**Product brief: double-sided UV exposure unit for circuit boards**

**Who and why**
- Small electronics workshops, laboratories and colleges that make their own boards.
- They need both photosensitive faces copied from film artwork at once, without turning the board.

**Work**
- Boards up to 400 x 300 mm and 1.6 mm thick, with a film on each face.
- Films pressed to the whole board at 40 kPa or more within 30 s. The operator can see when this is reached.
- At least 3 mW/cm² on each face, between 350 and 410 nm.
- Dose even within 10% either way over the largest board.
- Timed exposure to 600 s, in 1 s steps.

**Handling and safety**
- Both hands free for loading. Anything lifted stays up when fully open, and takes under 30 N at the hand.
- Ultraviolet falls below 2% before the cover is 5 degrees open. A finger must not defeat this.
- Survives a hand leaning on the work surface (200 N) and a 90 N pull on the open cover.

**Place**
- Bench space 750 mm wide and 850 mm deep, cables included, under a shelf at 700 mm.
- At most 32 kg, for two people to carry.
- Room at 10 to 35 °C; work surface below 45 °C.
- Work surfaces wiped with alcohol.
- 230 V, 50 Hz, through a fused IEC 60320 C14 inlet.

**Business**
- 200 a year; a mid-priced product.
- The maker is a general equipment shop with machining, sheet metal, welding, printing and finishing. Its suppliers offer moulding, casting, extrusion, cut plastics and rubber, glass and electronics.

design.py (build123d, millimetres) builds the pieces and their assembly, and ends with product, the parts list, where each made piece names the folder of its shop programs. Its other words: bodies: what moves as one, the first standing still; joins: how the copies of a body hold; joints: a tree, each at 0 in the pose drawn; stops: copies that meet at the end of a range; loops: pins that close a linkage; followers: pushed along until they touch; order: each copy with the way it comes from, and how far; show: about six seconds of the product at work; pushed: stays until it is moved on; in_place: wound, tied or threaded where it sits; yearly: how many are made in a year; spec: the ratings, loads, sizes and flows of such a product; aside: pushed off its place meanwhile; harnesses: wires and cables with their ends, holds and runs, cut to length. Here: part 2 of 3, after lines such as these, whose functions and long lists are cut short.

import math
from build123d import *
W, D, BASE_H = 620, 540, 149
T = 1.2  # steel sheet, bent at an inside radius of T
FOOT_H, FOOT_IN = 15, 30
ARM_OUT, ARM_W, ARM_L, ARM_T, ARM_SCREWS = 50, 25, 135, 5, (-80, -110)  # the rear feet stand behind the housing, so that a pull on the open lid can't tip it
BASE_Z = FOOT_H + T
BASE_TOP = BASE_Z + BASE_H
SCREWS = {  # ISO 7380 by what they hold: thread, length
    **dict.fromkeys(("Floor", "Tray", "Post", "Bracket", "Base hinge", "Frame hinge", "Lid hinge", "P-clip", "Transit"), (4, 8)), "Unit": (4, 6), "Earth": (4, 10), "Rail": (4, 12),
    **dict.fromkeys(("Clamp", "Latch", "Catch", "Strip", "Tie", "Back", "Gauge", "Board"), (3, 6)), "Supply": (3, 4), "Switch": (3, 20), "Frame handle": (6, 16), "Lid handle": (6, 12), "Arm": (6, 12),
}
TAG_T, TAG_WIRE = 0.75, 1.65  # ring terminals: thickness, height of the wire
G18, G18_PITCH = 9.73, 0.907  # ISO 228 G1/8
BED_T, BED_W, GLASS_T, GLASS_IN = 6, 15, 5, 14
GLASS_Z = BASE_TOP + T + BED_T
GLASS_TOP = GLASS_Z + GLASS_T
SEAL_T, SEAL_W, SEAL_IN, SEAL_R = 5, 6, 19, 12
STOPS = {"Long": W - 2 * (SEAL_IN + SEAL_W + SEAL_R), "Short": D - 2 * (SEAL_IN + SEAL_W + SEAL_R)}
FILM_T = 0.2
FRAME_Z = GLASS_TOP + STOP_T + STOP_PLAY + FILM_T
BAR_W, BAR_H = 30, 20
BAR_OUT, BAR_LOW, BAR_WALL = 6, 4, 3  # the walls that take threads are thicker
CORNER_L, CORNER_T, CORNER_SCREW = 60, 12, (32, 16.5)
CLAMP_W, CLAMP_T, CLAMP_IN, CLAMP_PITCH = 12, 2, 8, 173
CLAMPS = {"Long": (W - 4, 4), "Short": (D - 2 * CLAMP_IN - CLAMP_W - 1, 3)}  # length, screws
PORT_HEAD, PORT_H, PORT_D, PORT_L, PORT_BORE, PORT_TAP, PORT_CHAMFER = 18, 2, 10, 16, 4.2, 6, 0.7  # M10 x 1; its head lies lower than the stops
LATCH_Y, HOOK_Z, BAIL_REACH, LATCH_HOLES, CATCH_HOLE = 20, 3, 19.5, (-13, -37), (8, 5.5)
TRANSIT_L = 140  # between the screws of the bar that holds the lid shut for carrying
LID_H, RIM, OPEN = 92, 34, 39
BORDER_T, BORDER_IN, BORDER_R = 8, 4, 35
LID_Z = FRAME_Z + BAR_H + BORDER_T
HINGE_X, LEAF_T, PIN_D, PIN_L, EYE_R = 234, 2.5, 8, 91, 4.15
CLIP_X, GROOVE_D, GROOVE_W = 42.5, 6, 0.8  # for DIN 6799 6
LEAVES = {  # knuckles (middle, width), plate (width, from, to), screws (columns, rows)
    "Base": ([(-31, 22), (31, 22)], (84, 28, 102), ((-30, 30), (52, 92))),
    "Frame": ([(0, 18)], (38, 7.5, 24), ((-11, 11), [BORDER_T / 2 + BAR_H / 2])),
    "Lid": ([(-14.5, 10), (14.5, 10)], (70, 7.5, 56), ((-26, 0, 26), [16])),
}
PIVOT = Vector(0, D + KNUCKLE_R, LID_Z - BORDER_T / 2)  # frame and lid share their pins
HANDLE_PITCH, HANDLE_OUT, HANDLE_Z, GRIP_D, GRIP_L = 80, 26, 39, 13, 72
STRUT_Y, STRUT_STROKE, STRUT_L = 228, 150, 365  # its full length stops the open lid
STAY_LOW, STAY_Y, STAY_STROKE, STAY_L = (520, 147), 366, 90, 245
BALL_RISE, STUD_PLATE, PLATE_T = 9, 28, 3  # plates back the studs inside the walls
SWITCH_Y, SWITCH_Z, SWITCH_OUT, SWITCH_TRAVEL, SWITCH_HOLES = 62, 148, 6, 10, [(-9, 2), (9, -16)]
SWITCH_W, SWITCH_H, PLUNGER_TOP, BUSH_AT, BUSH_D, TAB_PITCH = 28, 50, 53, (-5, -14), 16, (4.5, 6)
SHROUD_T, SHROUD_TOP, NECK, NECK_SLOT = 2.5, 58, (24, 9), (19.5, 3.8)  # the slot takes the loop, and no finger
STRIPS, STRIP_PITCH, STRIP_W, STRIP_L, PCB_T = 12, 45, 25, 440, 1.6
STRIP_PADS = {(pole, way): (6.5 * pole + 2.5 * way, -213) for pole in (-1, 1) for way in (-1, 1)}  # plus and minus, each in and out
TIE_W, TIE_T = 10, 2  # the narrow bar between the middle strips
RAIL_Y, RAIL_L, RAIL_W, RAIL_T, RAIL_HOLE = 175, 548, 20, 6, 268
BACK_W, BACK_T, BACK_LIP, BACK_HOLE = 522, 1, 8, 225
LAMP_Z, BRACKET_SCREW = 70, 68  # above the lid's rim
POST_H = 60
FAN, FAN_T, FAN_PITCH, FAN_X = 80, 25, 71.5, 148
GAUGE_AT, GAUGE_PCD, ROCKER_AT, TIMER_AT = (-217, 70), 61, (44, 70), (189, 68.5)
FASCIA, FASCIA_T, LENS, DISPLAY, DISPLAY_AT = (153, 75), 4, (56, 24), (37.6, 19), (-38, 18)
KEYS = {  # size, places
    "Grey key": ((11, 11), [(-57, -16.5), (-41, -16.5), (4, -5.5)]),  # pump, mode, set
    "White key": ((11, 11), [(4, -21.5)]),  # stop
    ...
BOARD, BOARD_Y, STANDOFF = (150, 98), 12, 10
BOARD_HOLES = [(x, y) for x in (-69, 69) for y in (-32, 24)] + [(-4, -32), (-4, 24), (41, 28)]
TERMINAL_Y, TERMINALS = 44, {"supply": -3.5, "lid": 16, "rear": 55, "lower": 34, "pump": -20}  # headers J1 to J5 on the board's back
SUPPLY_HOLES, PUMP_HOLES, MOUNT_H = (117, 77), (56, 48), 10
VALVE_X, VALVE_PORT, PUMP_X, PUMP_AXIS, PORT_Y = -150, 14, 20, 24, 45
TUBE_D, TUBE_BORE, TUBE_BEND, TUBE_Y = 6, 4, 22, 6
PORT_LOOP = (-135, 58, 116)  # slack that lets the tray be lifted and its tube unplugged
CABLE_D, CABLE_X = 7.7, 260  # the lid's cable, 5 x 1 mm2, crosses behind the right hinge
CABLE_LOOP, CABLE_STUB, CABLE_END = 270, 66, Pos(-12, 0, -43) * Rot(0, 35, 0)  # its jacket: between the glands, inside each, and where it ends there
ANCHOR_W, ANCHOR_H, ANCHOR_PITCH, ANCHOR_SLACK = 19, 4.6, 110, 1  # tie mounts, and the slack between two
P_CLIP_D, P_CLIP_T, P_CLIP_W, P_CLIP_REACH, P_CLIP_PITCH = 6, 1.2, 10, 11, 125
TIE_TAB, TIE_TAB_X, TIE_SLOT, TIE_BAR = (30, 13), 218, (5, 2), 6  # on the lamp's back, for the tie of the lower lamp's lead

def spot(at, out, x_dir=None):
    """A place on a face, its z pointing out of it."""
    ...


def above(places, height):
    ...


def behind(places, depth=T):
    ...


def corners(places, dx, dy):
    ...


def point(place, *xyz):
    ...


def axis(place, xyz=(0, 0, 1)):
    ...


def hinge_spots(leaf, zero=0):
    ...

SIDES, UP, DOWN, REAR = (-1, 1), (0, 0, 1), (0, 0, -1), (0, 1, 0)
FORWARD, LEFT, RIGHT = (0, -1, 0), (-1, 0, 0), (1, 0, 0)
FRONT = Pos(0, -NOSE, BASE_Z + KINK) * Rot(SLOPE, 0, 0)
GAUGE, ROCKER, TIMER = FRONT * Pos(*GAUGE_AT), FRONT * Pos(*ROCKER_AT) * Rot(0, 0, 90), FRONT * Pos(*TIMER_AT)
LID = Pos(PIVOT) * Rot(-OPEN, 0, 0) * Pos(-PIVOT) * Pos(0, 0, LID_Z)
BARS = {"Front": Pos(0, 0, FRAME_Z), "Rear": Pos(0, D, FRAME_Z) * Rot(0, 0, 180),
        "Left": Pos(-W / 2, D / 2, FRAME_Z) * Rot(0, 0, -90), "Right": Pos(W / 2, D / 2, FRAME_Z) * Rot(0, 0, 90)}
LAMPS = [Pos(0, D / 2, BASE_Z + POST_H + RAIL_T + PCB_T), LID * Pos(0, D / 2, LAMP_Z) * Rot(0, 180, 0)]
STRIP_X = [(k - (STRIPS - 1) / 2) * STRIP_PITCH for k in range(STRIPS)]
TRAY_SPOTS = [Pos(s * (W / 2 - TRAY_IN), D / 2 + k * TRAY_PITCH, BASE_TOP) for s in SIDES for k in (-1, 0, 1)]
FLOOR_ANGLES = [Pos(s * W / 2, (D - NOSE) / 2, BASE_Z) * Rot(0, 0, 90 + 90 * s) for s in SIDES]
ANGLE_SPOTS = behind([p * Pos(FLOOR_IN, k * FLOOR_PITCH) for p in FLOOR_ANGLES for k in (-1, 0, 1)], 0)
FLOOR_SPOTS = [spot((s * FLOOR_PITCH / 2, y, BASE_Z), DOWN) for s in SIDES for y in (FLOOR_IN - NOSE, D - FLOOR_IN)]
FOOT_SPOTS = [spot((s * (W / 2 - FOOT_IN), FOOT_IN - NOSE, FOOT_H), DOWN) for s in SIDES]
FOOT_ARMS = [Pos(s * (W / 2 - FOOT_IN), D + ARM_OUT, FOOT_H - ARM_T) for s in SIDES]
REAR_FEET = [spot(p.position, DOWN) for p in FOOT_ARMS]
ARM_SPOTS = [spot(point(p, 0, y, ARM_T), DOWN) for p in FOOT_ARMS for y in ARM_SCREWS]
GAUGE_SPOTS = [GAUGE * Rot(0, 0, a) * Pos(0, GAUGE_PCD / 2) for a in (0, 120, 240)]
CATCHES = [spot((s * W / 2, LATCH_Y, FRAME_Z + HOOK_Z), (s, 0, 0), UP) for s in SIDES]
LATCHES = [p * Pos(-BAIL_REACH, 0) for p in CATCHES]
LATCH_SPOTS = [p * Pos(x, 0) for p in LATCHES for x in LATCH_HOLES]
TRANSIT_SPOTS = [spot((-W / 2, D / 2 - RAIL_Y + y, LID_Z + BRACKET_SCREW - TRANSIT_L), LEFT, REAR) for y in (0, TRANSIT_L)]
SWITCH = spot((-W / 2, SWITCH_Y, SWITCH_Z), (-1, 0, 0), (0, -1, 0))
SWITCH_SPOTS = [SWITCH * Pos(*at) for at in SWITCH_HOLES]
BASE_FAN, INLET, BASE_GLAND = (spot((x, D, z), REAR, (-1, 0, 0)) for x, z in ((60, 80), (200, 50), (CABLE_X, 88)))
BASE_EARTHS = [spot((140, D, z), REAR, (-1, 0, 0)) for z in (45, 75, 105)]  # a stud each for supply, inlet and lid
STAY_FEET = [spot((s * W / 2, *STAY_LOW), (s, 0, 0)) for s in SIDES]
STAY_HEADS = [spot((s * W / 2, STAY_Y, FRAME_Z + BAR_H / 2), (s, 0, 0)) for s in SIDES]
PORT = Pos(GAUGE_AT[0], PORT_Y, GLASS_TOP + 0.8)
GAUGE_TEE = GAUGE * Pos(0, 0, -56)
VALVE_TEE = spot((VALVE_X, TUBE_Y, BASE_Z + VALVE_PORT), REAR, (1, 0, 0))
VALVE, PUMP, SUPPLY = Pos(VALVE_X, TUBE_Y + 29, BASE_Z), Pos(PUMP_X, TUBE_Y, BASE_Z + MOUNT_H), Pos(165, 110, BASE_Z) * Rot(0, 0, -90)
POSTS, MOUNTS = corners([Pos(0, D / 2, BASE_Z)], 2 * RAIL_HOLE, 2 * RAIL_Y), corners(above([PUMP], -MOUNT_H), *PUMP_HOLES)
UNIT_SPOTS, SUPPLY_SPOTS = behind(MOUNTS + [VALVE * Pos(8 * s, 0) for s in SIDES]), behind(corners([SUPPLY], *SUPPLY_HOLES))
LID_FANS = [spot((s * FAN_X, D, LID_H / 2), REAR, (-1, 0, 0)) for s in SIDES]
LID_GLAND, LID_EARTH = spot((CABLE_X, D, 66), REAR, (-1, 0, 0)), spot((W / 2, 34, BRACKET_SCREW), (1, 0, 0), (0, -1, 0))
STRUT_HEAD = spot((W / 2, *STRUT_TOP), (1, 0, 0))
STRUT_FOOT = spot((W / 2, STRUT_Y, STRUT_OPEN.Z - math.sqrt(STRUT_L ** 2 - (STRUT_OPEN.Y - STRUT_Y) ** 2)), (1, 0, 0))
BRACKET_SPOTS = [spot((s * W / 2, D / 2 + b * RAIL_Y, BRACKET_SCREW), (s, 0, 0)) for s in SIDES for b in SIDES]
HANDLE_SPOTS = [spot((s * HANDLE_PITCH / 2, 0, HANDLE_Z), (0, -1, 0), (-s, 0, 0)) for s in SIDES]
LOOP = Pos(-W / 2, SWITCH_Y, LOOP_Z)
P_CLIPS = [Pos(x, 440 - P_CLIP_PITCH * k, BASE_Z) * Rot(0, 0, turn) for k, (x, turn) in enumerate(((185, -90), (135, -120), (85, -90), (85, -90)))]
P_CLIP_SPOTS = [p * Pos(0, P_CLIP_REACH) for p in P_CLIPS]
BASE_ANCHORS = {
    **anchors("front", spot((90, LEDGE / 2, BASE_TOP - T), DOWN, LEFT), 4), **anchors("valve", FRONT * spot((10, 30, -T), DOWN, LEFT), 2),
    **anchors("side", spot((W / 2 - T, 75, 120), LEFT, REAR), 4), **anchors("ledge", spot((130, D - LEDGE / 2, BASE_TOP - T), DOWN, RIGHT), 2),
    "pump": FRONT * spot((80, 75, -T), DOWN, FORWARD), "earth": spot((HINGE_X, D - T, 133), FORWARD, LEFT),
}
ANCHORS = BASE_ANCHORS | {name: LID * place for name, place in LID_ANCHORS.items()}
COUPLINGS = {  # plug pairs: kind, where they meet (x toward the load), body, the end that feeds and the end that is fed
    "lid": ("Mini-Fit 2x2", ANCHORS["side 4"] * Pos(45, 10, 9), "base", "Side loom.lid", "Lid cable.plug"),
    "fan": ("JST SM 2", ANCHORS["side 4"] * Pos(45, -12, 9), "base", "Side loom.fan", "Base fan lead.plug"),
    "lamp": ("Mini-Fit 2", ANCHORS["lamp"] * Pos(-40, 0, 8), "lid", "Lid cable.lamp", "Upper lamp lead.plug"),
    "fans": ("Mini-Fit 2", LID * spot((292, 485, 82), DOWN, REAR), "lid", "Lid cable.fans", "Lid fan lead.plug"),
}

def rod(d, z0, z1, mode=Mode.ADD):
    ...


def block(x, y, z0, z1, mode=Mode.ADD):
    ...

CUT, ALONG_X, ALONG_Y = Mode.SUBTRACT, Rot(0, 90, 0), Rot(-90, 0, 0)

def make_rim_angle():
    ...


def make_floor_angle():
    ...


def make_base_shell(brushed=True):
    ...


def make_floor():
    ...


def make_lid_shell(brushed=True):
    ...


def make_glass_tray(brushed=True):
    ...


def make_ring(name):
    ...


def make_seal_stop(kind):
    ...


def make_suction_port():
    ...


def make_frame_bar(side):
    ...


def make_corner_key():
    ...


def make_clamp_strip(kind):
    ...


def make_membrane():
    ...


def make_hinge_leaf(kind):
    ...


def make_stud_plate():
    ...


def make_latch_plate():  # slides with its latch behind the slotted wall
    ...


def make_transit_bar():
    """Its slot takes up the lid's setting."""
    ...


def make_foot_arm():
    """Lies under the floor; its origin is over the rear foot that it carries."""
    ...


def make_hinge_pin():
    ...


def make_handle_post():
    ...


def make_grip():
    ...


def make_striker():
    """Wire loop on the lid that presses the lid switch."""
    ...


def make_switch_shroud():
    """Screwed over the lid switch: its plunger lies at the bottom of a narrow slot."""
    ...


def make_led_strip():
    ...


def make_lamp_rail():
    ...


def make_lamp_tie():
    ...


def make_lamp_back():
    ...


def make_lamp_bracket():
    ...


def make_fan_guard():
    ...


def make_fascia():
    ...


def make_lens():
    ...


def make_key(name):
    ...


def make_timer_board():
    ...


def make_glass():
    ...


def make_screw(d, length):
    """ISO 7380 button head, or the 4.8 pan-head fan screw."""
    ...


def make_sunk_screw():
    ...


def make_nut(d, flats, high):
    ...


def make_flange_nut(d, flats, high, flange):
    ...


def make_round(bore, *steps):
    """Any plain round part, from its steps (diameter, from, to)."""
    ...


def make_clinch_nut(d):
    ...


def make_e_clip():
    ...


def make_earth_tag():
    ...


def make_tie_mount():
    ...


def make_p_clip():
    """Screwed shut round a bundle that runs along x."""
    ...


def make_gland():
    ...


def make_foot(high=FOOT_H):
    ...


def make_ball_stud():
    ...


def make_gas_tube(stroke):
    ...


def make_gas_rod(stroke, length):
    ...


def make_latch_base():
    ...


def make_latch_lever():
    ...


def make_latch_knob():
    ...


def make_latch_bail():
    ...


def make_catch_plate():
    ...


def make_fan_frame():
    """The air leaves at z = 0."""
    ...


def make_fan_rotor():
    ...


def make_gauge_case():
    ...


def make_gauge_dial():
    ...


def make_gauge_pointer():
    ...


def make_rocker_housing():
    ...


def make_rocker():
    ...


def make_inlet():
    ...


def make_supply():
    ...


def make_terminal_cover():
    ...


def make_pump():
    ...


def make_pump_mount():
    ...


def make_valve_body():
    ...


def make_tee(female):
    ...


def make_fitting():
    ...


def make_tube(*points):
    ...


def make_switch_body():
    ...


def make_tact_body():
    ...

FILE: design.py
def make_tact_button():
    with BuildPart() as button:
        block(4.4, 4.4, 2, 3)
        rod(3.4, 3, 5)
        block(2.4, 2.4, 5, 7.3)
    return button.part


def make_display():
    with BuildPart() as display:
        block(*DISPLAY, 0, 8)
        with GridLocations(12.7, 0, 3, 1):
            with GridLocations(0, 6.4, 1, 3):
                block(5, 1.2, 7.5, 8, CUT)
            with GridLocations(6.8, 6.4, 2, 2):
                block(1.2, 5, 7.5, 8, CUT)
    return display.part


# Where each copy stands
def in_lid(places):
    return [LID * p for p in places]


def on_lamps(xs, z):
    return [p * Pos(x, s * RAIL_Y, z) for p in LAMPS for s in SIDES for x in xs]


def aim(a, b):
    return spot(a, (math.copysign(1, a.X), 0, 0), b - a)


RAIL_Z = -PCB_T - RAIL_T
STRUT_BALLS = point(STRUT_FOOT, 0, 0, BALL_RISE), point(LID * STRUT_HEAD, 0, 0, BALL_RISE)
STAY_BALLS = [(point(a, 0, 0, BALL_RISE), point(b, 0, 0, BALL_RISE)) for a, b in zip(STAY_FEET, STAY_HEADS)]
WALL_STUDS = [STRUT_FOOT, *STAY_FEET, LID * STRUT_HEAD]
HINGES = [Pos(PIVOT) * Pos(s * HINGE_X, 0) for s in SIDES]
HANDLES = [spot((s * HANDLE_PITCH / 2, 0, FRAME_Z + BAR_H / 2), (0, -1, 0), (-s, 0, 0)) for s in SIDES] + in_lid(HANDLE_SPOTS)
CORNERS = [BARS[side] * Pos(-length / 2, 0, BAR_H) for side, length in (("Front", W), ("Left", D), ("Right", D), ("Rear", W))]
BAR_PAIRS = {"Long": [BARS["Front"], BARS["Rear"]], "Short": [BARS["Left"], BARS["Right"]]}
STRIP_PLACES = {kind: [p * Pos(0, CLAMP_IN, -FILM_T - CLAMP_T) for p in bars] for kind, bars in BAR_PAIRS.items()}
FANS = behind([BASE_FAN]) + in_lid(above(LID_FANS[:1], -T - FAN_T) + behind(LID_FANS[1:]))  # in the lid the left one blows in, the right one out
GUARDS = in_lid(behind(LID_FANS, T + FAN_T))
EARTHS, GLANDS = behind([*BASE_EARTHS, LID * LID_EARTH]), [BASE_GLAND, LID * LID_GLAND]
TACTS = [TIMER * Pos(x, y, -STANDOFF) for _, places in KEYS.values() for x, y in places]
TUBES = {
    "Port tube": [point(PORT, 0, 0, -PORT_L - 2), Vector(GAUGE_AT[0], PORT_Y, PORT_LOOP[2]), Vector(PORT_LOOP), point(GAUGE_TEE, PORT_LOOP[0] - GAUGE_AT[0], 0, 0), point(GAUGE_TEE, 5, 0, 0)],
    "Gauge tube": [point(GAUGE_TEE, -5, 0, 0), point(GAUGE_TEE, -55, 0, 0), Vector(GAUGE_AT[0] - 55, TUBE_Y, BASE_Z + VALVE_PORT), point(VALVE_TEE, -5, 0, 0)],
    "Pump tube": [point(VALVE_TEE, 5, 0, 0), point(VALVE_TEE, 34, 0, 0), point(PUMP, -86, 0, PUMP_AXIS), point(PUMP, -56, 0, PUMP_AXIS)],
}
AT = {
    **{name: [Pos()] for name in ("Base shell", "Floor", "Glass tray", *TUBES)},
    "Base nut M3": behind(GAUGE_SPOTS + SWITCH_SPOTS), "Base nut M4": behind(TRAY_SPOTS + FLOOR_SPOTS + hinge_spots("Base") + TRANSIT_SPOTS),
    "Stud plate": behind(WALL_STUDS), "Stud nut": behind(WALL_STUDS, T + PLATE_T), "Latch plate": behind([p * Pos(sum(LATCH_HOLES) / 2, 0) for p in LATCHES]),
    "Floor angle": FLOOR_ANGLES, "Angle nut": behind(ANGLE_SPOTS), "Rim angle": [LID * Pos(s * W / 2, D / 2) * Rot(0, 0, 90 + 90 * s) for s in SIDES],
    "Floor screw": above(FLOOR_SPOTS + ANGLE_SPOTS, T), "Tray screw": above(TRAY_SPOTS, T), "Foot nut": behind(FOOT_SPOTS + ARM_SPOTS), "Foot": FOOT_SPOTS, "Foot stud": FOOT_SPOTS,
    "Foot arm": FOOT_ARMS, "Arm screw": above(ARM_SPOTS, ARM_T), "Rear foot": REAR_FEET, "Rear foot stud": REAR_FEET,
    "Glass bed": [Pos(0, D / 2, BASE_TOP + T)], "Glass": [Pos(0, D / 2, GLASS_Z)],
    "Suction port": [PORT], "Port seal": above([PORT], -0.9), "Port washer": behind([PORT], GLASS_T + 0.8), "Port nut": behind([PORT], GLASS_T + 2.8), "Port fitting": behind([PORT], PORT_L),
    **{f"{side} bar": [place] for side, place in BARS.items()},
    "Corner key": above(CORNERS, -BAR_WALL - CORNER_T), "Corner screw": [p * Pos(*at) for p in CORNERS for at in (CORNER_SCREW, CORNER_SCREW[::-1])],
    "Membrane": [Pos(0, D / 2, FRAME_Z - FILM_T)], "Vacuum seal": [Pos(0, D / 2, GLASS_TOP)],
    **{f"{kind} seal stop": [p * Pos(0, SEAL_IN + SEAL_W, GLASS_TOP - FRAME_Z) for p in bars] for kind, bars in BAR_PAIRS.items()},
    **{f"{kind} clamp strip": places for kind, places in STRIP_PLACES.items()},
    "Clamp screw": behind([p * Pos((k - (n - 1) / 2) * CLAMP_PITCH, 0) for kind, (_, n) in CLAMPS.items() for p in STRIP_PLACES[kind] for k in range(n)], 0),
    "Handle post": HANDLES, "Handle insert": behind(HANDLES, 0), "Frame handle screw": behind(HANDLES[:2], BAR_OUT), "Lid handle screw": behind(HANDLES[2:]),
    "Frame grip": [HANDLES[0] * Pos(HANDLE_PITCH / 2, 0, HANDLE_OUT) * ALONG_X], "Lid grip": [HANDLES[2] * Pos(HANDLE_PITCH / 2, 0, HANDLE_OUT) * ALONG_X],
    **{f"Latch {part}": LATCHES for part in ("base", "lever", "knob", "bail")}, "Latch screw": above(LATCH_SPOTS, 1),
    "Transit bar": [TRANSIT_SPOTS[0] * Pos(TRANSIT_L / 2, 0)], "Transit screw": above(TRANSIT_SPOTS, LEAF_T),
    "Catch plate": CATCHES, "Catch screw": [p * Pos(CATCH_HOLE[0], s * CATCH_HOLE[1], 1) for p in CATCHES for s in SIDES],
    "Base leaf": HINGES, "Frame leaf": HINGES, "Lid leaf": [p * Rot(-OPEN, 0, 0) * Rot(0, 180, 0) for p in HINGES], "Hinge pin": [p * ALONG_X for p in HINGES],
    "Pin clip": [p * spot((s * (CLIP_X + 0.05), 0, 0), (s, 0, 0), (0, -1, 0)) for p in HINGES for s in SIDES],
    "Base hinge screw": above(hinge_spots("Base"), LEAF_T), "Frame hinge screw": above(hinge_spots("Frame"), LEAF_T), "Lid hinge screw": in_lid(above(hinge_spots("Lid", LID_Z), LEAF_T)),
    "Lid shell": [LID], "Striker": [LID * LOOP], "Light seal": [LID * Pos(0, D / 2, -BORDER_T)],
    "Lid nut M4": in_lid(behind(hinge_spots("Lid", LID_Z))),
    "Lamp bracket": [LID * Pos(s * (W / 2 - T), D / 2 + b * RAIL_Y, LAMP_Z - RAIL_Z) * Rot(0, 0, 90 - 90 * s) for s in SIDES for b in SIDES],
    "Bracket wall nut": in_lid(behind(BRACKET_SPOTS, 2 * T)), "Bracket lamp nut": in_lid(corners([Pos(0, D / 2, LAMP_Z - RAIL_Z + T)], 2 * RAIL_HOLE, 2 * RAIL_Y)), "Bracket screw": in_lid(BRACKET_SPOTS),
    "LED strip": [p * Pos(x, 0, -PCB_T) for p in LAMPS for x in STRIP_X], "Strip screw": on_lamps(STRIP_X, 0), "Lamp rail": on_lamps([0], RAIL_Z),
    "Lamp back": above(LAMPS, RAIL_Z), "Back screw": behind(on_lamps([-BACK_HOLE, BACK_HOLE], RAIL_Z), BACK_T), "Rail screw": on_lamps([-RAIL_HOLE, RAIL_HOLE], -PCB_T),
    "Lamp tie": above(LAMPS[1:], -PCB_T), "Tie screw": on_lamps([0], TIE_T - PCB_T)[2:], "Post": POSTS, "Post screw": behind(POSTS),
    "Fan frame": FANS, "Fan rotor": FANS, "Fan screw": corners([BASE_FAN, *in_lid(LID_FANS)], FAN_PITCH, FAN_PITCH),
    "Bright fan guard": GUARDS[:1], "Black fan guard": GUARDS[1:], "Guard screw": corners(above(GUARDS, T), FAN_PITCH, FAN_PITCH),
    "Strut stud": [STRUT_FOOT, LID * STRUT_HEAD], "Strut rod": [aim(*STRUT_BALLS)], "Strut tube": [aim(*STRUT_BALLS[::-1])],
    "Stay stud": STAY_FEET + STAY_HEADS, "Stay rod": [aim(a, b) for a, b in STAY_BALLS], "Stay tube": [aim(b, a) for a, b in STAY_BALLS],
    **{f"Gauge {part}": [GAUGE] for part in ("case", "dial", "pointer", "window")}, "Gauge screw": above(GAUGE_SPOTS, 1.5), "Gauge tee": [GAUGE_TEE],
    "Mains switch": [ROCKER], "Mains rocker": [ROCKER], "Mains inlet": [INLET],
    "Fascia": [TIMER], "Lens": [TIMER * Pos(*DISPLAY_AT)], "Display": [TIMER * Pos(*DISPLAY_AT, -STANDOFF)], "Timer board": above([TIMER], -STANDOFF - PCB_T),
    "Standoff": behind([TIMER * Pos(*at) for at in BOARD_HOLES], 0), "Board screw": behind([TIMER * Pos(*at) for at in BOARD_HOLES], STANDOFF + PCB_T),
    **{name: [TIMER * Pos(*at) for at in places] for name, (_, places) in KEYS.items()}, "Tact switch": TACTS, "Tact button": TACTS,
    "Power supply": [SUPPLY], "Terminal cover": [SUPPLY], "Supply washer": SUPPLY_SPOTS, "Supply screw": above(SUPPLY_SPOTS, 1),  # these screws may enter 2 at most
    "Pump": [PUMP], "Pump mount": MOUNTS, "Unit screw": UNIT_SPOTS,
    "Vent valve": [VALVE], "Valve plunger": [VALVE], "Valve tee": [VALVE_TEE],
    "Lid switch": [SWITCH], "Switch plunger": [SWITCH * Pos(0, 0, SWITCH_OUT) * ALONG_Y], "Switch shroud": [SWITCH], "Switch screw": above(SWITCH_SPOTS, 2 * SWITCH_OUT + SHROUD_T),
    "Earth stud": behind(BASE_EARTHS, 0), "Earth screw": [LID * LID_EARTH], "Earth washer": EARTHS, "Earth tag": above(EARTHS, 0.5), "Earth nut": above(EARTHS, 0.5 + TAG_T),
    "Gland": GLANDS, "Gland nut": behind(GLANDS), "Tie mount": list(ANCHORS.values()),
    "P-clip": P_CLIPS, "P-clip nut": behind(P_CLIP_SPOTS), "P-clip screw": above(P_CLIP_SPOTS, 2 * P_CLIP_T),
}


def copies(name, piece):
    return [place * piece for place in AT[name]]


if __name__ == "__main__":
    assembly = Compound(children=[
        *copies("Base shell", make_base_shell()),  # Base shell
        *copies("Floor angle", make_floor_angle()),  # Floor angle
        *copies("Floor", make_floor()),  # Floor
        *copies("Glass tray", make_glass_tray()),  # Glass tray
        *copies("Glass bed", make_ring("Glass bed")),  # Glass bed
        *copies("Glass", make_glass()),  # Glass
        *copies("Suction port", make_suction_port()),  # Suction port
        *copies("Front bar", make_frame_bar("Front")),  # Front bar
        *copies("Rear bar", make_frame_bar("Rear")),  # Rear bar
        *copies("Left bar", make_frame_bar("Left")),  # Left bar
        *copies("Right bar", make_frame_bar("Right")),  # Right bar
        *copies("Corner key", make_corner_key()),  # Corner key
        *copies("Membrane", make_membrane()),  # Membrane
        *copies("Vacuum seal", make_ring("Vacuum seal")),  # Vacuum seal
        *copies("Long seal stop", make_seal_stop("Long")),  # Long seal stop
        *copies("Short seal stop", make_seal_stop("Short")),  # Short seal stop
        *copies("Long clamp strip", make_clamp_strip("Long")),  # Long clamp strip
        *copies("Short clamp strip", make_clamp_strip("Short")),  # Short clamp strip
        *copies("Handle post", make_handle_post()),  # Handle post
        *copies("Frame grip", make_grip()),  # Frame grip
        *copies("Lid grip", make_grip()),  # Lid grip
        *copies("Base leaf", make_hinge_leaf("Base")),  # Base leaf
        *copies("Frame leaf", make_hinge_leaf("Frame")),  # Frame leaf
        *copies("Lid leaf", make_hinge_leaf("Lid")),  # Lid leaf
        *copies("Hinge pin", make_hinge_pin()),  # Hinge pin
        *copies("Stud plate", make_stud_plate()),  # Stud plate
        *copies("Latch plate", make_latch_plate()),  # Latch plate
        *copies("Transit bar", make_transit_bar()),  # Transit bar
        *copies("Foot arm", make_foot_arm()),  # Foot arm
        *copies("Lid shell", make_lid_shell()),  # Lid shell
        *copies("Rim angle", make_rim_angle()),  # Rim angle
        *copies("Striker", make_striker()),  # Striker
        *copies("Switch shroud", make_switch_shroud()),  # Switch shroud
        *copies("Light seal", make_ring("Light seal")),  # Light seal
        *copies("Lamp bracket", make_lamp_bracket()),  # Lamp bracket
        *copies("Lamp rail", make_lamp_rail()),  # Lamp rail
        *copies("Lamp tie", make_lamp_tie()),  # Lamp tie
        *copies("Lamp back", make_lamp_back()),  # Lamp back
        *copies("LED strip", make_led_strip()),  # LED strip
        *copies("Bright fan guard", make_fan_guard()),  # Bright fan guard
        *copies("Black fan guard", make_fan_guard()),  # Black fan guard
        *copies("Fascia", make_fascia()),  # Fascia
        *copies("Lens", make_lens()),  # Lens
        *copies("Timer board", make_timer_board()),  # Timer board
        *copies("Grey key", make_key("Grey key")),  # Grey key
        *copies("White key", make_key("White key")),  # White key
        *copies("Red key", make_key("Red key")),  # Red key
        *copies("Wide key", make_key("Wide key")),  # Wide key
        *copies("Bank key", make_key("Bank key")),  # Bank key
        *copies("Tact switch", make_tact_body()),  # Tact switch
        *copies("Tact button", make_tact_button()),  # Tact button
        *copies("Display", make_display()),  # Display
        *copies("Foot", make_foot()),  # Foot
        *copies("Foot stud", make_round(0, (23, 0, 2), (6, -18, 0))),  # Foot stud
        *copies("Rear foot", make_foot(FOOT_H - ARM_T)),  # Rear foot
        *copies("Rear foot stud", make_round(0, (23, 0, 2), (6, -10, 0))),  # Rear foot stud
        *copies("Latch base", make_latch_base()),  # Latch base
        *copies("Latch lever", make_latch_lever()),  # Latch lever
        *copies("Latch knob", make_latch_knob()),  # Latch knob
        *copies("Latch bail", make_latch_bail()),  # Latch bail
        *copies("Catch plate", make_catch_plate()),  # Catch plate
        *copies("Strut stud", make_ball_stud()),  # Strut stud
        *copies("Strut rod", make_gas_rod(STRUT_STROKE, STRUT_L)),  # Strut rod
        *copies("Strut tube", make_gas_tube(STRUT_STROKE)),  # Strut tube
        *copies("Stay stud", make_ball_stud()),  # Stay stud
        *copies("Stay rod", make_gas_rod(STAY_STROKE, STAY_L)),  # Stay rod
        *copies("Stay tube", make_gas_tube(STAY_STROKE)),  # Stay tube
        *copies("Fan frame", make_fan_frame()),  # Fan frame
        *copies("Fan rotor", make_fan_rotor()),  # Fan rotor
        *copies("Gauge case", make_gauge_case()),  # Gauge case
        *copies("Gauge dial", make_gauge_dial()),  # Gauge dial
        *copies("Gauge pointer", make_gauge_pointer()),  # Gauge pointer
        *copies("Gauge window", make_round(0, (44, 7, 8.5))),  # Gauge window
        *copies("Mains switch", make_rocker_housing()),  # Mains switch
        *copies("Mains rocker", make_rocker()),  # Mains rocker
        *copies("Mains inlet", make_inlet()),  # Mains inlet
        *copies("Power supply", make_supply()),  # Power supply
        *copies("Terminal cover", make_terminal_cover()),  # Terminal cover
        *copies("Supply washer", make_round(3.2, (9, 0, 1))),  # Supply washer
        *copies("Lid switch", make_switch_body()),  # Lid switch
        *copies("Switch plunger", make_round(0, (7, 10, 14), (5, 14, PLUNGER_TOP))),  # Switch plunger
        *copies("Pump", make_pump()),  # Pump
        *copies("Pump mount", make_pump_mount()),  # Pump mount
        *copies("Vent valve", make_valve_body()),  # Vent valve
        *copies("Valve plunger", make_round(0, (5.9, 15, 40))),  # Valve plunger
        *copies("Gauge tee", make_tee(female=True)),  # Gauge tee
        *copies("Valve tee", make_tee(female=False)),  # Valve tee
        *copies("Port fitting", make_fitting()),  # Port fitting
        *copies("Port tube", make_tube(*TUBES["Port tube"])),  # Port tube
        *copies("Gauge tube", make_tube(*TUBES["Gauge tube"])),  # Gauge tube
        *copies("Pump tube", make_tube(*TUBES["Pump tube"])),  # Pump tube
        *copies("Port seal", make_round(PORT_D, (PORT_HEAD, 0, 1))),  # Port seal
        *copies("Port washer", make_round(10.5, (20, 0, 2))),  # Port washer
        *copies("Port nut", make_nut(PORT_D, 16, 5)),  # Port nut
        *copies("Gland", make_gland()),  # Gland
        *copies("Gland nut", make_nut(16, 24, 8)),  # Gland nut
        *copies("Tie mount", make_tie_mount()),  # Tie mount
        *copies("P-clip", make_p_clip()),  # P-clip
        *copies("P-clip nut", make_clinch_nut(4)),  # P-clip nut
        *copies("P-clip screw", make_screw(*SCREWS["P-clip"])),  # P-clip screw
        *copies("Earth stud", make_round(0, (4, 0, 10))),  # Earth stud
        *copies("Earth washer", make_round(4.3, (8, 0, 0.5))),  # Earth washer
        *copies("Earth tag", make_earth_tag()),  # Earth tag
        *copies("Earth nut", make_flange_nut(4, 7, 4.6, 10)),  # Earth nut
        *copies("Stud nut", make_clinch_nut(5)),  # Stud nut
        *copies("Post", make_nut(4, 7, POST_H)),  # Post
        *copies("Standoff", make_round(3, (4.2, 0, STANDOFF))),  # Standoff
        *copies("Handle insert", make_round(6, (8, -12.7, 0))),  # Handle insert
        *copies("Pin clip", make_e_clip()),  # Pin clip
        *copies("Base nut M3", make_clinch_nut(3)),  # Base nut M3
        *copies("Base nut M4", make_clinch_nut(4)),  # Base nut M4
        *copies("Lid nut M4", make_clinch_nut(4)),  # Lid nut M4
        *copies("Bracket wall nut", make_clinch_nut(4)),  # Bracket wall nut
        *copies("Bracket lamp nut", make_clinch_nut(4)),  # Bracket lamp nut
        *copies("Angle nut", make_clinch_nut(4)),  # Angle nut
        *copies("Foot nut", make_clinch_nut(6)),  # Foot nut
        *copies("Corner screw", make_sunk_screw()),  # Corner screw
        *copies("Fan screw", make_screw(4.8, 9.5)),  # Fan screw
        *copies("Guard screw", make_screw(4.8, 9.5)),  # Guard screw
        *copies("Floor screw", make_screw(*SCREWS["Floor"])),  # Floor screw
        *copies("Tray screw", make_screw(*SCREWS["Tray"])),  # Tray screw
        *copies("Post screw", make_screw(*SCREWS["Post"])),  # Post screw
        *copies("Bracket screw", make_screw(*SCREWS["Bracket"])),  # Bracket screw
        *copies("Base hinge screw", make_screw(*SCREWS["Base hinge"])),  # Base hinge screw
        *copies("Frame hinge screw", make_screw(*SCREWS["Frame hinge"])),  # Frame hinge screw
        *copies("Lid hinge screw", make_screw(*SCREWS["Lid hinge"])),  # Lid hinge screw
        *copies("Earth screw", make_screw(*SCREWS["Earth"])),  # Earth screw
        *copies("Unit screw", make_screw(*SCREWS["Unit"])),  # Unit screw
        *copies("Rail screw", make_screw(*SCREWS["Rail"])),  # Rail screw
        *copies("Clamp screw", make_screw(*SCREWS["Clamp"])),  # Clamp screw
        *copies("Latch screw", make_screw(*SCREWS["Latch"])),  # Latch screw
        *copies("Catch screw", make_screw(*SCREWS["Catch"])),  # Catch screw
        *copies("Strip screw", make_screw(*SCREWS["Strip"])),  # Strip screw
        *copies("Tie screw", make_screw(*SCREWS["Tie"])),  # Tie screw
        *copies("Back screw", make_screw(*SCREWS["Back"])),  # Back screw
        *copies("Gauge screw", make_screw(*SCREWS["Gauge"])),  # Gauge screw
        *copies("Board screw", make_screw(*SCREWS["Board"])),  # Board screw
        *copies("Supply screw", make_screw(*SCREWS["Supply"])),  # Supply screw
        *copies("Switch screw", make_screw(*SCREWS["Switch"])),  # Switch screw
        *copies("Frame handle screw", make_screw(*SCREWS["Frame handle"])),  # Frame handle screw
        *copies("Lid handle screw", make_screw(*SCREWS["Lid handle"])),  # Lid handle screw
        *copies("Arm screw", make_screw(*SCREWS["Arm"])),  # Arm screw
        *copies("Transit screw", make_screw(*SCREWS["Transit"])),  # Transit screw
    ])


def names(*pieces, pick=slice(None)):
    return [copy for name in pieces for copy in [f"{name}-{k + 1}" for k in range(len(AT[name]))][pick]]


def half(k, *pieces):
    """The copies that belong to the lower (0) or the upper (1) lamp."""
    return [copy for name in pieces for copy in names(name, pick=slice(k * len(AT[name]) // 2, (k + 1) * len(AT[name]) // 2))]


def put(these, way, travel=40):
    return {"put": these, "from": way, "travel": travel}


def fit(these, travel=25):
    """Steps that bring copies in along their own axes, one for each direction."""
    ways = {}
    for copy in these:
        name, number = copy.rsplit("-", 1)
        ways.setdefault(tuple(round(v, 5) for v in axis(AT[name][int(number) - 1])), []).append(copy)
    return [put(group, way, travel) for way, group in ways.items()]


def fit_inside(these, middle):
    """Steps that bring copies from the middle of a shell to its walls."""
    places = [AT[name][int(number) - 1] for name, number in (copy.rsplit("-", 1) for copy in these)]
    return [{"put": [copy], "path": [10 * axis(p), middle.position - point(p, 0, 0, 10)]} for copy, p in zip(these, places)]


def made(folder, material, finish, **more):
    return {"folder": folder, "material": material, "finish": finish, **more}


def unit(name, material, finish, grams, *threads, **more):
    return {"bought": name, "material": material, "finish": finish, "grams": grams, **({"threads": threads} if threads else {}), **more}


def thread(male, d, pitch, z0, z1, x=0, y=0):
    return {"male": male, "d": d, "pitch": pitch, "from": [x, y, z0], "to": [x, y, z1]}


def joint(name, kind, on, at, way, span=None, **more):
    return {"name": name, "type": kind, "on": on, "moves": name, "at": at, "axis": way, **({"range": span} if span else {}), **more}


def telescope(name, on, low, high, length, stroke):
    spare = length - (high - low).length
    return joint(name, "slide", on, high, (high - low).normalized(), [spare - stroke, spare])


def harness(name, after, ends, runs, wires, holds=None, **more):
    return {"name": name, "after": after, "ends": ends, "holds": holds or {}, "runs": runs, "wires": wires, **more}


def covered(cover, *via):
    return {"via": via, "cover": cover}


def terminals(piece, by, out, copy=1, **pins):
    """Wire ends on a bought unit; out and pins are in the unit's own coordinates."""
    place = AT[piece][copy - 1]
    pins = {name: point(place, *at) for name, at in pins.items()}
    return {"on": f"{piece}-{copy}", "by": by, "at": sum(pins.values(), Vector()) / len(pins), "out": axis(place, out), "pins": pins}


def forks(**poles):
    """The supply's poles from 0: L, N, earth, two minus, two plus."""
    return terminals("Power supply", "fork M3.5", RIGHT, **{name: (70, 9.5 * k - 40.5, 17) for name, k in poles.items()}) | {"row": UP}


def earth_ring(k):
    tag = AT["Earth tag"][k - 1]
    return {"on": names("Earth stud", "Earth screw")[k - 1], "drawn": f"Earth tag-{k}", "by": "ring M4", "at": point(tag, 17, 0, TAG_WIRE), "out": axis(tag, RIGHT)}


def fan_leads(copy, out, side):
    """They leave the frame by a corner."""
    return terminals("Fan frame", "lead", out, copy, **{name: Vector(out) * FAN / 2 + Vector(side) * off + (0, 0, 2) for name, off in (("plus", 26), ("minus", 30))})


def header(name, **more):
    return {"board": "Timer board-1", "ref": f"J{list(TERMINALS).index(name) + 1}", **more}


def coupling(name, fed=False, **more):
    by, place, body, feeder, load = COUPLINGS[name]
    return {"by": by, "at": place.position, "out": axis(place, RIGHT if fed else LEFT), "row": axis(place, REAR), "body": body, "mates": feeder if fed else load, **more}


def ties(d, *rows, **more):
    """Black UV-stabilised ties round a bundle of diameter d."""
    return {name: {"tie": f"Tie mount-{k}", "at": point(place, 0, 0, ANCHOR_H + d / 2), "along": axis(place, RIGHT), **more}
            for k, (name, place) in enumerate(ANCHORS.items(), 1) if name.startswith(rows)}


def along(row):
    """The way through a straight row of ties; its slack bows off the wall."""
    return [step for name, place in ANCHORS.items() if name.startswith(row) for step in (ANCHOR_PITCH + ANCHOR_SLACK, point(place, -ANCHOR_PITCH / 2, 0, 3 * ANCHOR_H), name)][2:]


def pair(nets, plus, minus, size, amps):
    return [[nets[0], *plus, f"{size} red", amps], [nets[1], *minus, f"{size} black", amps]]


def mains_wiring():
    """Fully insulated receptacles; the sleeve is the second insulation. The inlet's earth has a stud of its own."""
    earth, line = "0.75 mm2 green-yellow", {"L": "0.75 mm2 brown", "N": "0.75 mm2 blue"}
    feed, load = (terminals("Mains switch", "spade 6.3", DOWN, L=(x, -5.5, -26), N=(x, 5.5, -26)) for x in (0, 10))
    clips = {f"clip {k}": {"by": f"P-clip-{k}", "at": point(p, 0, 0, P_CLIP_T + P_CLIP_D / 2), "along": axis(p, RIGHT)} for k, p in enumerate(P_CLIPS, 1)}
    return [
        harness("Inlet earth", "Earth tag-2", {"inlet": terminals("Mains inlet", "spade 6.3", DOWN, PE=(0, 7, -32)), "stud": earth_ring(2)},
                [["inlet", 102, (188, 477, 58), (177, 495, 59), (174, 522, 70), "stud"]], [["PE", "inlet.PE", "stud.1", earth]]),
        harness("Mains", "P-clip-1", {"inlet": terminals("Mains inlet", "spade 6.3", DOWN, L=(-7, 3, -32), N=(7, 3, -32)), "rocker": feed, "stud": earth_ring(1), "supply": forks(PE=2)},
                [covered("sleeve", "inlet", 75, "clip 1", 138, "clip 2", 138, "clip 3", P_CLIP_PITCH + ANCHOR_SLACK, (78, 128, 27), "clip 4", 112, (64, 40, 45), (47, 32, 74), "rocker"),
                 ["stud", 115, (172, 515, 35), "clip 1"], ["clip 4", 145, (103, 20, 22), (125, -10, 24), (143, 5, 30), "supply"]],
                [*[[net, f"inlet.{net}", f"rocker.{net}", size, 1.2] for net, size in line.items()], ["PE", "stud.1", "supply.PE", earth]], clips),
        harness("Switched mains", "P-clip screw-1", {"rocker": load, "supply": forks(L=0, N=1)},
                [covered("sleeve", "rocker", 148, (68, 33, 88), (104, 20, 72), (125, 4, 50), "supply")],
                [[f"{net}_SWITCHED", f"rocker.{net}", f"supply.{net}", size, 1.2] for net, size in line.items()])]

def base_wiring():
    """What lies ahead of the board's fuses is 1.5 mm2, and bears the supply's whole 12.5 A."""
    def tabs(out=DOWN, depth=11, **pins):
        """Soldered and shrink-sleeved on the bench. Columns: -1 common, 0 made with the lid shut, 1 made with it open."""
        return terminals("Lid switch", "solder", out, **{name: (BUSH_AT[0] + column * TAB_PITCH[0], BUSH_AT[1] + pole * TAB_PITCH[1] / 2, -depth) for name, (column, pole) in pins.items()})

    step = "Earth nut-2"
    return [
        harness("Supply lead", step, {"supply": forks(minus=4, plus=5), "timer": header("supply")}, [covered("twisted", "timer", 125, (183, 34, 108), (170, 8, 52), "supply")],
                pair(("+12V", "GND"), ("supply.plus", "timer.2"), ("supply.minus", "timer.1"), "1.5 mm2", 9)),
        harness("Lid switch strap", "Lid switch-1", {"first": tabs(FORWARD, 12, NO1=(0, 1.5)), "second": tabs(REAR, 12, NO2=(0, -1.5))},
                [["first", 7, "second"]], [["SERIES", "first.NO1", "second.NO2", "1.5 mm2 PTFE red", 7.2]]),  # it puts the two poles in series
        harness("Lid switch lead", step, {"timer": header("lid", fitted_in_place=True), "switch": tabs(C1=(-1, 1), C2=(-1, -1), NC1=(1, 1), NC2=(1, -1))},
                [covered("braid", "timer", 144, (188, 44, 134), (140, 27, 150), *along("front"), 100, (-266, 32, 148), (-272, 58, 137), "switch")],
                [[net, f"timer.{k}", f"switch.{tab}", f"1.5 mm2 {colour}", amps] for k, (net, tab, colour, amps) in enumerate((
                    ("+12V", "C1", "red", 7.2), ("LAMPS", "C2", "orange", 7.2), ("OPEN", "NC1", "white", 0.1), ("GLOW", "NC2", "violet", 0.1)), 1)], ties(8, "front")),
        harness("Pump loom", step, {"timer": header("pump"), "motor": terminals("Pump", "flag 4.8", UP, plus=(60, -12, PUMP_AXIS), minus=(60, 12, PUMP_AXIS)),
                                    "coil": terminals("Vent valve", "flag 4.8", FORWARD, plus=(-8, 0, 55), minus=(8, 0, 55))},
                [covered("braid", "timer", 135, (145, 32, 122), (95, 5, 128), "pump", 98, *along("valve"), 95, "coil"), ["pump", 60, "motor"]],
                pair(("PUMP_FED", "PUMP"), ("timer.2", "motor.plus"), ("timer.3", "motor.minus"), "0.5 mm2", 1)
                + pair(("PUMP_FED", "PUMP"), ("timer.1", "coil.plus"), ("timer.4", "coil.minus"), "0.5 mm2", 0.25), ties(5, "pump") | ties(4.2, "valve")),
        harness("Side loom", step, {"timer": header("rear"), "lid": coupling("lid"), "fan": coupling("fan")},
                [covered("braid", "timer", 92, (270, 44, 120), *along("side")), ["side 4", 38, (298, 423, 112), "lid"], ["side 4", 38, "fan"]],
                pair(("AUX", "GND"), ("timer.1", "fan.1"), ("timer.2", "fan.2"), "0.25 mm2", 0.18) + pair(("AUX", "GND"), ("timer.3", "lid.3"), ("timer.4", "lid.4"), "0.25 mm2", 0.36)
                + pair(("UPPER_FED", "UPPER"), ("timer.5", "lid.1"), ("timer.6", "lid.2"), "1 mm2", 3.6), ties(6.4, "side")),
        harness("Base fan lead", step, {"fan": fan_leads(1, REAR, RIGHT), "plug": coupling("fan", True)}, [covered("sleeve", "fan", 68, *along("ledge"), 108, "plug")],
                pair(("AUX", "GND"), ("plug.1", "fan.plus"), ("plug.2", "fan.minus"), "AWG24", 0.18), ties(3.6, "ledge"))]


def lamp_wiring():
    """The strips are looped in parallel, one wire to a hole, before a lamp goes in. Silicone bears the iron and the ultraviolet."""
    def pad(lamp, strip, pole, way):
        return {"board": f"LED strip-{lamp * STRIPS + strip + 1}", "ref": f"J{list(STRIP_PADS).index((pole, way)) + 1}", "out": axis(LAMPS[lamp])}

    looms, built, hung = [], [half(k, "Strip screw")[0] for k in (0, 1)], [half(k, "Rail screw")[0] for k in (0, 1)]
    for lamp, name in enumerate(("Lower", "Upper")):
        ends, runs, wires = {}, [], []
        for k in range(STRIPS - 1):
            for pole, net, colour in ((-1, "+12V", "red"), (1, "GND", "black")):
                a, b = f"{colour} out {k + 1}", f"{colour} in {k + 2}"
                ends |= {a: pad(lamp, k, pole, 1), b: pad(lamp, k + 1, pole, -1)}
                x, y = STRIP_PADS[pole, 1]
                runs.append([a, 53, point(LAMPS[lamp], STRIP_X[k] + x + 20, y + 4 * pole, 8), b])
                wires.append([net, f"{a}.1", f"{b}.1", f"0.75 mm2 silicone {colour}", 3.3])
        looms.append(harness(f"{name} links", built[lamp], ends, runs, wires))
    tab = {"tie": "Lamp back-1", "at": point(LAMPS[0], TIE_TAB_X, TIE_BAR / 2 - TIE_TAB[1] - STRIP_L / 2, RAIL_Z + 2.6), "along": LEFT}
    return looms + [
        harness("Lower lamp lead", built[0], {"plus": pad(0, STRIPS - 1, -1, 1), "minus": pad(0, STRIPS - 1, 1, 1), "timer": header("lower", after=hung[0])},
                [["plus", 44, "tab"], ["minus", 54, "tab"], covered("sleeve", "tab", 88, (202, 42, 95), (215, 42, 118), "timer")],
                pair(("LOWER_FED>+12V", "LOWER>GND"), ("timer.1", "plus.1"), ("timer.2", "minus.1"), "0.75 mm2 silicone", 3.6), {"tab": tab}),
        harness("Upper lamp lead", built[1], {"plus": pad(1, 0, -1, -1), "minus": pad(1, 0, 1, -1), "plug": coupling("lamp", True, after=hung[1])},
                [["plus", 85, "lamp"], ["minus", 100, "lamp"], ["lamp", 30, "plug"]],
                pair(("UPPER_FED>+12V", "UPPER>GND"), ("plug.1", "plus.1"), ("plug.2", "minus.1"), "0.75 mm2 silicone", 3.6), ties(4.6, "lamp", after=hung[1]))]


def lid_wiring():
    """The glands grip the cable's jacket on both sides of the hinge; its housing and ring in the base go on after threading."""
    hung = "Strut rod-1"
    cores = {"UPPER_FED": ("plug.1", "lamp.1", "brown", 3.6), "UPPER": ("plug.2", "lamp.2", "blue", 3.6),
             "AUX": ("plug.3", "fans.1", "grey", 0.36), "GND": ("plug.4", "fans.2", "black", 0.36), "PE": ("stud.1", "screw.1", "green-yellow", 0)}
    low, high = ({"by": "strip", "at": (gland * CABLE_END).position, "along": axis(gland * CABLE_END), "body": body} for gland, body in zip(GLANDS, ("base", "lid")))
    glands = [{"by": f"Gland-{k}", "at": point(gland, 0, 0, 20), "along": axis(gland)} for k, gland in enumerate(GLANDS, 1)]
    splice = {"by": "splice", "at": point(ANCHORS["rear"], -25, 0, 6.4), "along": LEFT, "body": "lid"}  # one crimp for each pole, shrink-sleeved
    return [
        harness("Lid cable", "Earth tag-4", {"plug": coupling("lid", True, after=hung, fitted_in_place=True), "stud": earth_ring(3) | {"after": "Earth tag-3", "fitted_in_place": True},
                                             "low": low, "high": high, "lamp": coupling("lamp"), "fans": coupling("fans", keyed="by reach: the lamp's pair lies at the lid's other end"), "screw": earth_ring(4)},
                [["low", CABLE_STUB, "base gland", CABLE_LOOP, (CABLE_X, 660, 160), "lid gland", CABLE_STUB, "high"],
                 ["low", 60, "plug"], ["low", 120, (284, 484, 104), (268, 515, 130), "earth", 90, "stud"],
                 covered("braid", "high", 96, point(LID, 295, 450, 52), *along("wall")), ["wall 3", 50, point(LID, 298, 168, 34), "lamp"],
                 ["wall 3", 144, point(LID, 298, 140, 54), point(LID, 299, 90, 52), "screw"], ["high", 72, point(LID, 284, 458, 68), "fans"]],
                [[net, *way, f"1 mm2 {colour}", amps] for k, (net, (start, end, colour, amps)) in enumerate(cores.items(), 1) for way in ((start, f"low.{k}"), (f"high.{k}", end))],
                {"base gland": glands[0] | {"after": hung}, "lid gland": glands[1]} | ties(2.8, "earth", after=hung) | ties(6.2, "wall"),
                cables=[{"kind": "5x1 flex cable", "d": CABLE_D, "from": "low", "to": "high", "cores": [[net, str(k), str(k), *core[2:]] for k, (net, core) in enumerate(cores.items(), 1)]}]),
        harness("Lid fan lead", "Guard screw-1", {"plug": coupling("fans", True), "splice": splice, "left": fan_leads(2, LEFT, REAR), "right": fan_leads(3, LEFT, REAR)},
                [covered("white sleeve", "plug", 60, "roof 1", 140, point(LID, 195, 503, 82), "roof 2", 70, "splice", 25, "rear", 144, "left"), ["splice", 49, "right"]],
                pair(("AUX", "GND"), ("plug.1", "splice.1"), ("plug.2", "splice.2"), "0.25 mm2", 0.36)
                + [wire for fan in ("left", "right") for wire in pair(("AUX", "GND"), ("splice.1", f"{fan}.plus"), ("splice.2", f"{fan}.minus"), "AWG24", 0.18)], ties(3.6, "roof", "rear"))]


# Shut, the lid's 20.3 Nm outweigh strut (13.9), brake (4.1) and lid switch (1.5), so it seats; open, strut and brake hold 15.1 Nm against its 12.5
# Shut, the frame's 7 Nm outweigh its stays (6.2); open, stays and brakes hold 7.2 Nm against its 5.6
STRUT = f"stop-and-stay gas spring 6/15, stroke {STRUT_STROKE}, length {STRUT_L}, 55 N, with friction brake of 20 N, damped end stop, ball sockets"
STAY = f"stop-and-stay gas spring 6/15, stroke {STAY_STROKE}, length {STAY_L}, 40 N, with friction brake of 20 N, ball sockets"
LATCH = "toggle latch 65 x 20 with ball knob, wire bail, zinc steel, 500 N"
DIAL = "panel vacuum gauge 50, -1 to 0 bar, front flange, G1/8 back entry"
MAINS = "lit rocker switch 31 x 25, cut-out 28.5 x 22, 2-pole, 16 A, 230 V"
POWER = "enclosed power supply 12 V 150 W, 12.5 A, 159 x 97 x 30"
BLOWER = "axial fan 80 x 80 x 25, 12 V, 64 m3/h"
FOOT = "rubber foot 25 x 15 on an M6 x 18 stud, 27 kg"
REAR_FOOT = "rubber foot 25 x 10 on an M6 x 10 stud, 27 kg"
TACT = "tactile switch 6 x 6 x 7.3, square head for a cap, 1.6 N"
VENT = "solenoid valve 2/2, normally open, G1/8, 12 V 3 W"
INTERLOCK = "enclosed plunger door switch, 2-pole changeover, 10 mm travel, 3 N, 16 A"
STEEL, PLATE, ALU, PROFILE = "steel DC01", "mild steel S235", "aluminium 5052-H32", "aluminium 6063-T6"
WHITE, BLACK = "white paint", "black anodised"
KEY_COPIES, X, LID_UP, LID_REAR, OUT = names(*KEYS), Vector(1, 0, 0), axis(LID), axis(LID, REAR), axis(FRONT)
FRAME_BARS, SEAL_STOPS = names(*(f"{side} bar" for side in BARS)), names(*(f"{kind} seal stop" for kind in STOPS))
EARTH_STACK = "Earth washer", "Earth tag", "Earth nut"
BASE_MOUNTS, LID_MOUNTS = names("Tie mount")[:len(BASE_ANCHORS)], names("Tie mount")[len(BASE_ANCHORS):]
LEVERS_UP, BAILS_OFF = {"latch 1": 130, "latch 2": 130}, {"bail 1": 150, "bail 2": 150}

product = {
    "name": "Double-sided UV exposure unit for circuit boards",
    "yearly": 200,
    "pieces": {
        "Base shell": made("base_shell", STEEL, WHITE), "Lid shell": made("lid_shell", STEEL, WHITE),
        "Floor angle": made("floor_angle", STEEL, WHITE), "Rim angle": made("rim_angle", STEEL, WHITE),
        "Stud plate": made("stud_plate", PLATE, WHITE), "Latch plate": made("latch_plate", PLATE, "zinc steel"),
        "Transit bar": made("transit_bar", PLATE, WHITE), "Foot arm": made("foot_arm", PLATE, "zinc steel"),
        "Floor": made("floor", "galvanised steel DX51D", "zinc steel"), "Glass tray": made("glass_tray", STEEL, "black paint"),
        "Glass bed": unit(f"EPDM glazing strip {BED_W} x {BED_T}, adhesive on both faces, 2.2 m off the roll", "rubber EPDM", "black rubber", 220),
        "Glass": unit(f"toughened low-iron glass EN 12150, {W - 2 * GLASS_IN} x {D - 2 * GLASS_IN} x {GLASS_T}, drilled, edges ground", "glass", "clear", 3790),
        "Vacuum seal": unit(f"soft closed-cell EPDM foam strip {SEAL_W} x {SEAL_T}, self-adhesive, 2.2 m off the roll", "foam", "black rubber", 8),
        **{f"{kind} seal stop": made(f"{kind.lower()}_seal_stop", "PVC", "black plastic") for kind in STOPS},
        "Suction port": made("suction_port", "brass C360", "nickel"),
        **{f"{side} bar": made(f"{side.lower()}_bar", PROFILE, BLACK) for side in BARS},
        "Corner key": made("corner_key", "aluminium 6061-T6", "aluminium"),
        "Membrane": made("membrane", "PET", "clear", flexible=True),  # embossed contact foil, grain down, which leads the air to the port; the grain is undrawn
        "Light seal": made("light_seal", "foam", "black rubber"), "Switch shroud": made("switch_shroud", "PA12", "black plastic"),
        **{f"{kind} clamp strip": made(f"{kind.lower()}_clamp_strip", ALU, BLACK) for kind in CLAMPS},
        "Handle post": made("handle_post", "PA12", "black plastic"), "Frame grip": made("grip", PROFILE, BLACK), "Lid grip": made("grip", PROFILE, "aluminium"),
        **{f"{kind} leaf": made(f"{kind.lower()}_leaf", PLATE, "black paint") for kind in LEAVES},
        "Hinge pin": made("hinge_pin", "stainless steel 303", "stainless steel"), "Striker": made("striker", "stainless steel 304", "stainless steel"),
        "Lamp bracket": made("lamp_bracket", ALU, "#2848d8 anodised"), "Lamp rail": made("lamp_rail", PROFILE, "#2848d8 anodised"), "Lamp back": made("lamp_back", ALU, BLACK),
        "Lamp tie": made("lamp_tie", PROFILE, "#4a78f0 anodised"),
        "LED strip": made("led_strip", "FR4", "#4a78f0 plastic"), "Timer board": made("timer_board", "FR4", "green plastic"),  # solder masks
        "Bright fan guard": made("fan_guard", ALU, "aluminium"), "Black fan guard": made("fan_guard", ALU, BLACK),
        "Fascia": made("fascia", "resin", "#262932 plastic"), "Lens": made("lens", "acrylic", "clear"),
        "Grey key": made("key", "resin", "grey plastic"), "White key": made("key", "resin", "white plastic"), "Red key": made("key", "resin", "red plastic"),
        "Wide key": made("wide_key", "resin", "white plastic"), "Bank key": made("bank_key", "resin", "black plastic"),
        "Tact switch": unit(TACT, "pa6", "black plastic", 0.25), "Tact button": unit(TACT, "pom", "grey plastic", 0.06),
        "Display": unit("LED display, 3 digits of 14.2 mm, red, common cathode", "pbt", "#d81420 plastic", 6),
        "Foot": unit(FOOT, "rubber", "black rubber", 6.5), "Foot stud": unit(FOOT, "zinc steel", "zinc steel", 10, thread(True, 6, 1, 0, -18)),
        "Rear foot": unit(REAR_FOOT, "rubber", "black rubber", 4), "Rear foot stud": unit(REAR_FOOT, "zinc steel", "zinc steel", 8.5, thread(True, 6, 1, 0, -10)),
        "Latch base": unit(LATCH, "zinc steel", "blackened steel", 5), "Latch lever": unit(LATCH, "zinc steel", "zinc steel", 4),
        "Latch knob": unit(LATCH, "bakelite", "black plastic", 1), "Latch bail": unit(LATCH, "zinc steel", "zinc steel", 3),
        "Catch plate": unit("catch plate for toggle latch 65, 20 wide, zinc steel, 600 N", "zinc steel", "zinc steel", 2.5),
        "Strut stud": unit(STRUT, "zinc steel", "zinc steel", 6, thread(True, 5, 0.8, 0, -10)),
        "Strut rod": unit(STRUT, "steel C45", "blackened steel", 47), "Strut tube": unit(STRUT, "mild steel S235", "black paint", 90),
        "Stay stud": unit(STAY, "zinc steel", "zinc steel", 6, thread(True, 5, 0.8, 0, -10)),  # all ball studs are set with threadlocker
        "Stay rod": unit(STAY, "steel C45", "blackened steel", 34), "Stay tube": unit(STAY, "mild steel S235", "black paint", 62),
        "Fan frame": unit(BLOWER, "pbt, glass-filled", "black plastic", 44), "Fan rotor": unit(BLOWER, "pbt, glass-filled", "dark grey plastic", 30),
        "Gauge case": unit(DIAL, "brass", "chrome", 95, thread(True, G18, G18_PITCH, -34, -42)), "Gauge dial": unit(DIAL, "aluminium", "white paint", 2),
        "Gauge pointer": unit(DIAL, "aluminium", "black paint", 0.2), "Gauge window": unit(DIAL, "acrylic", "clear", 3),
        "Mains switch": unit(MAINS, "pa66", "black plastic", 11), "Mains rocker": unit(MAINS, "pc", "red plastic", 4),
        "Mains inlet": unit("IEC appliance inlet C14, 10 A, with fuse, snap-in, 1.5 mm panel", "pa6", "black plastic", 17),  # the coated wall is 1.4; fuse 5 x 20, T3.15A
        "Terminal cover": unit(POWER, "pc", "clear", 2), "Supply washer": unit("heavy washer DIN 7349 M3, 9 x 1", "zinc steel", "zinc steel", 0.4),
        "Power supply": unit(POWER, "aluminium", "aluminium", 480, *[thread(False, 3, 0.5, 0, 2, a * SUPPLY_HOLES[0] / 2, b * SUPPLY_HOLES[1] / 2) for a in SIDES for b in SIDES]),
        "Lid switch": unit(INTERLOCK, "pbt", "black plastic", 20), "Switch plunger": unit(INTERLOCK, "pom", "black plastic", 2),
        "Pump": unit("diaphragm vacuum pump 12 V 12 W, 12 l/min, -0.6 bar, with inlet filter and silencer", "aluminium", "aluminium", 320,
                     *[thread(False, 4, 0.7, 0, 5, a * PUMP_HOLES[0] / 2, b * PUMP_HOLES[1] / 2) for a in SIDES for b in SIDES]),
        "Pump mount": unit("rubber buffer mount 12 x 10 M4, steel stud and tapped bush", "rubber", "black rubber", 4, thread(False, 4, 0.7, 0, 6), thread(True, 4, 0.7, MOUNT_H, MOUNT_H + 6)),
        "Vent valve": unit(VENT, "brass", "brass", 130, {"male": False, "d": G18, "pitch": G18_PITCH, "from": [0, -15, VALVE_PORT], "to": [0, -7, VALVE_PORT]}, *[thread(False, 4, 0.7, 0, 7, 8 * s) for s in SIDES]),
        "Valve plunger": unit(VENT, "stainless steel 430", "stainless steel", 5),
        "Gauge tee": unit("push-in branch tee, female G1/8, 6 mm tube", "brass", "nickel", 22, thread(False, G18, G18_PITCH, 21, 14)),
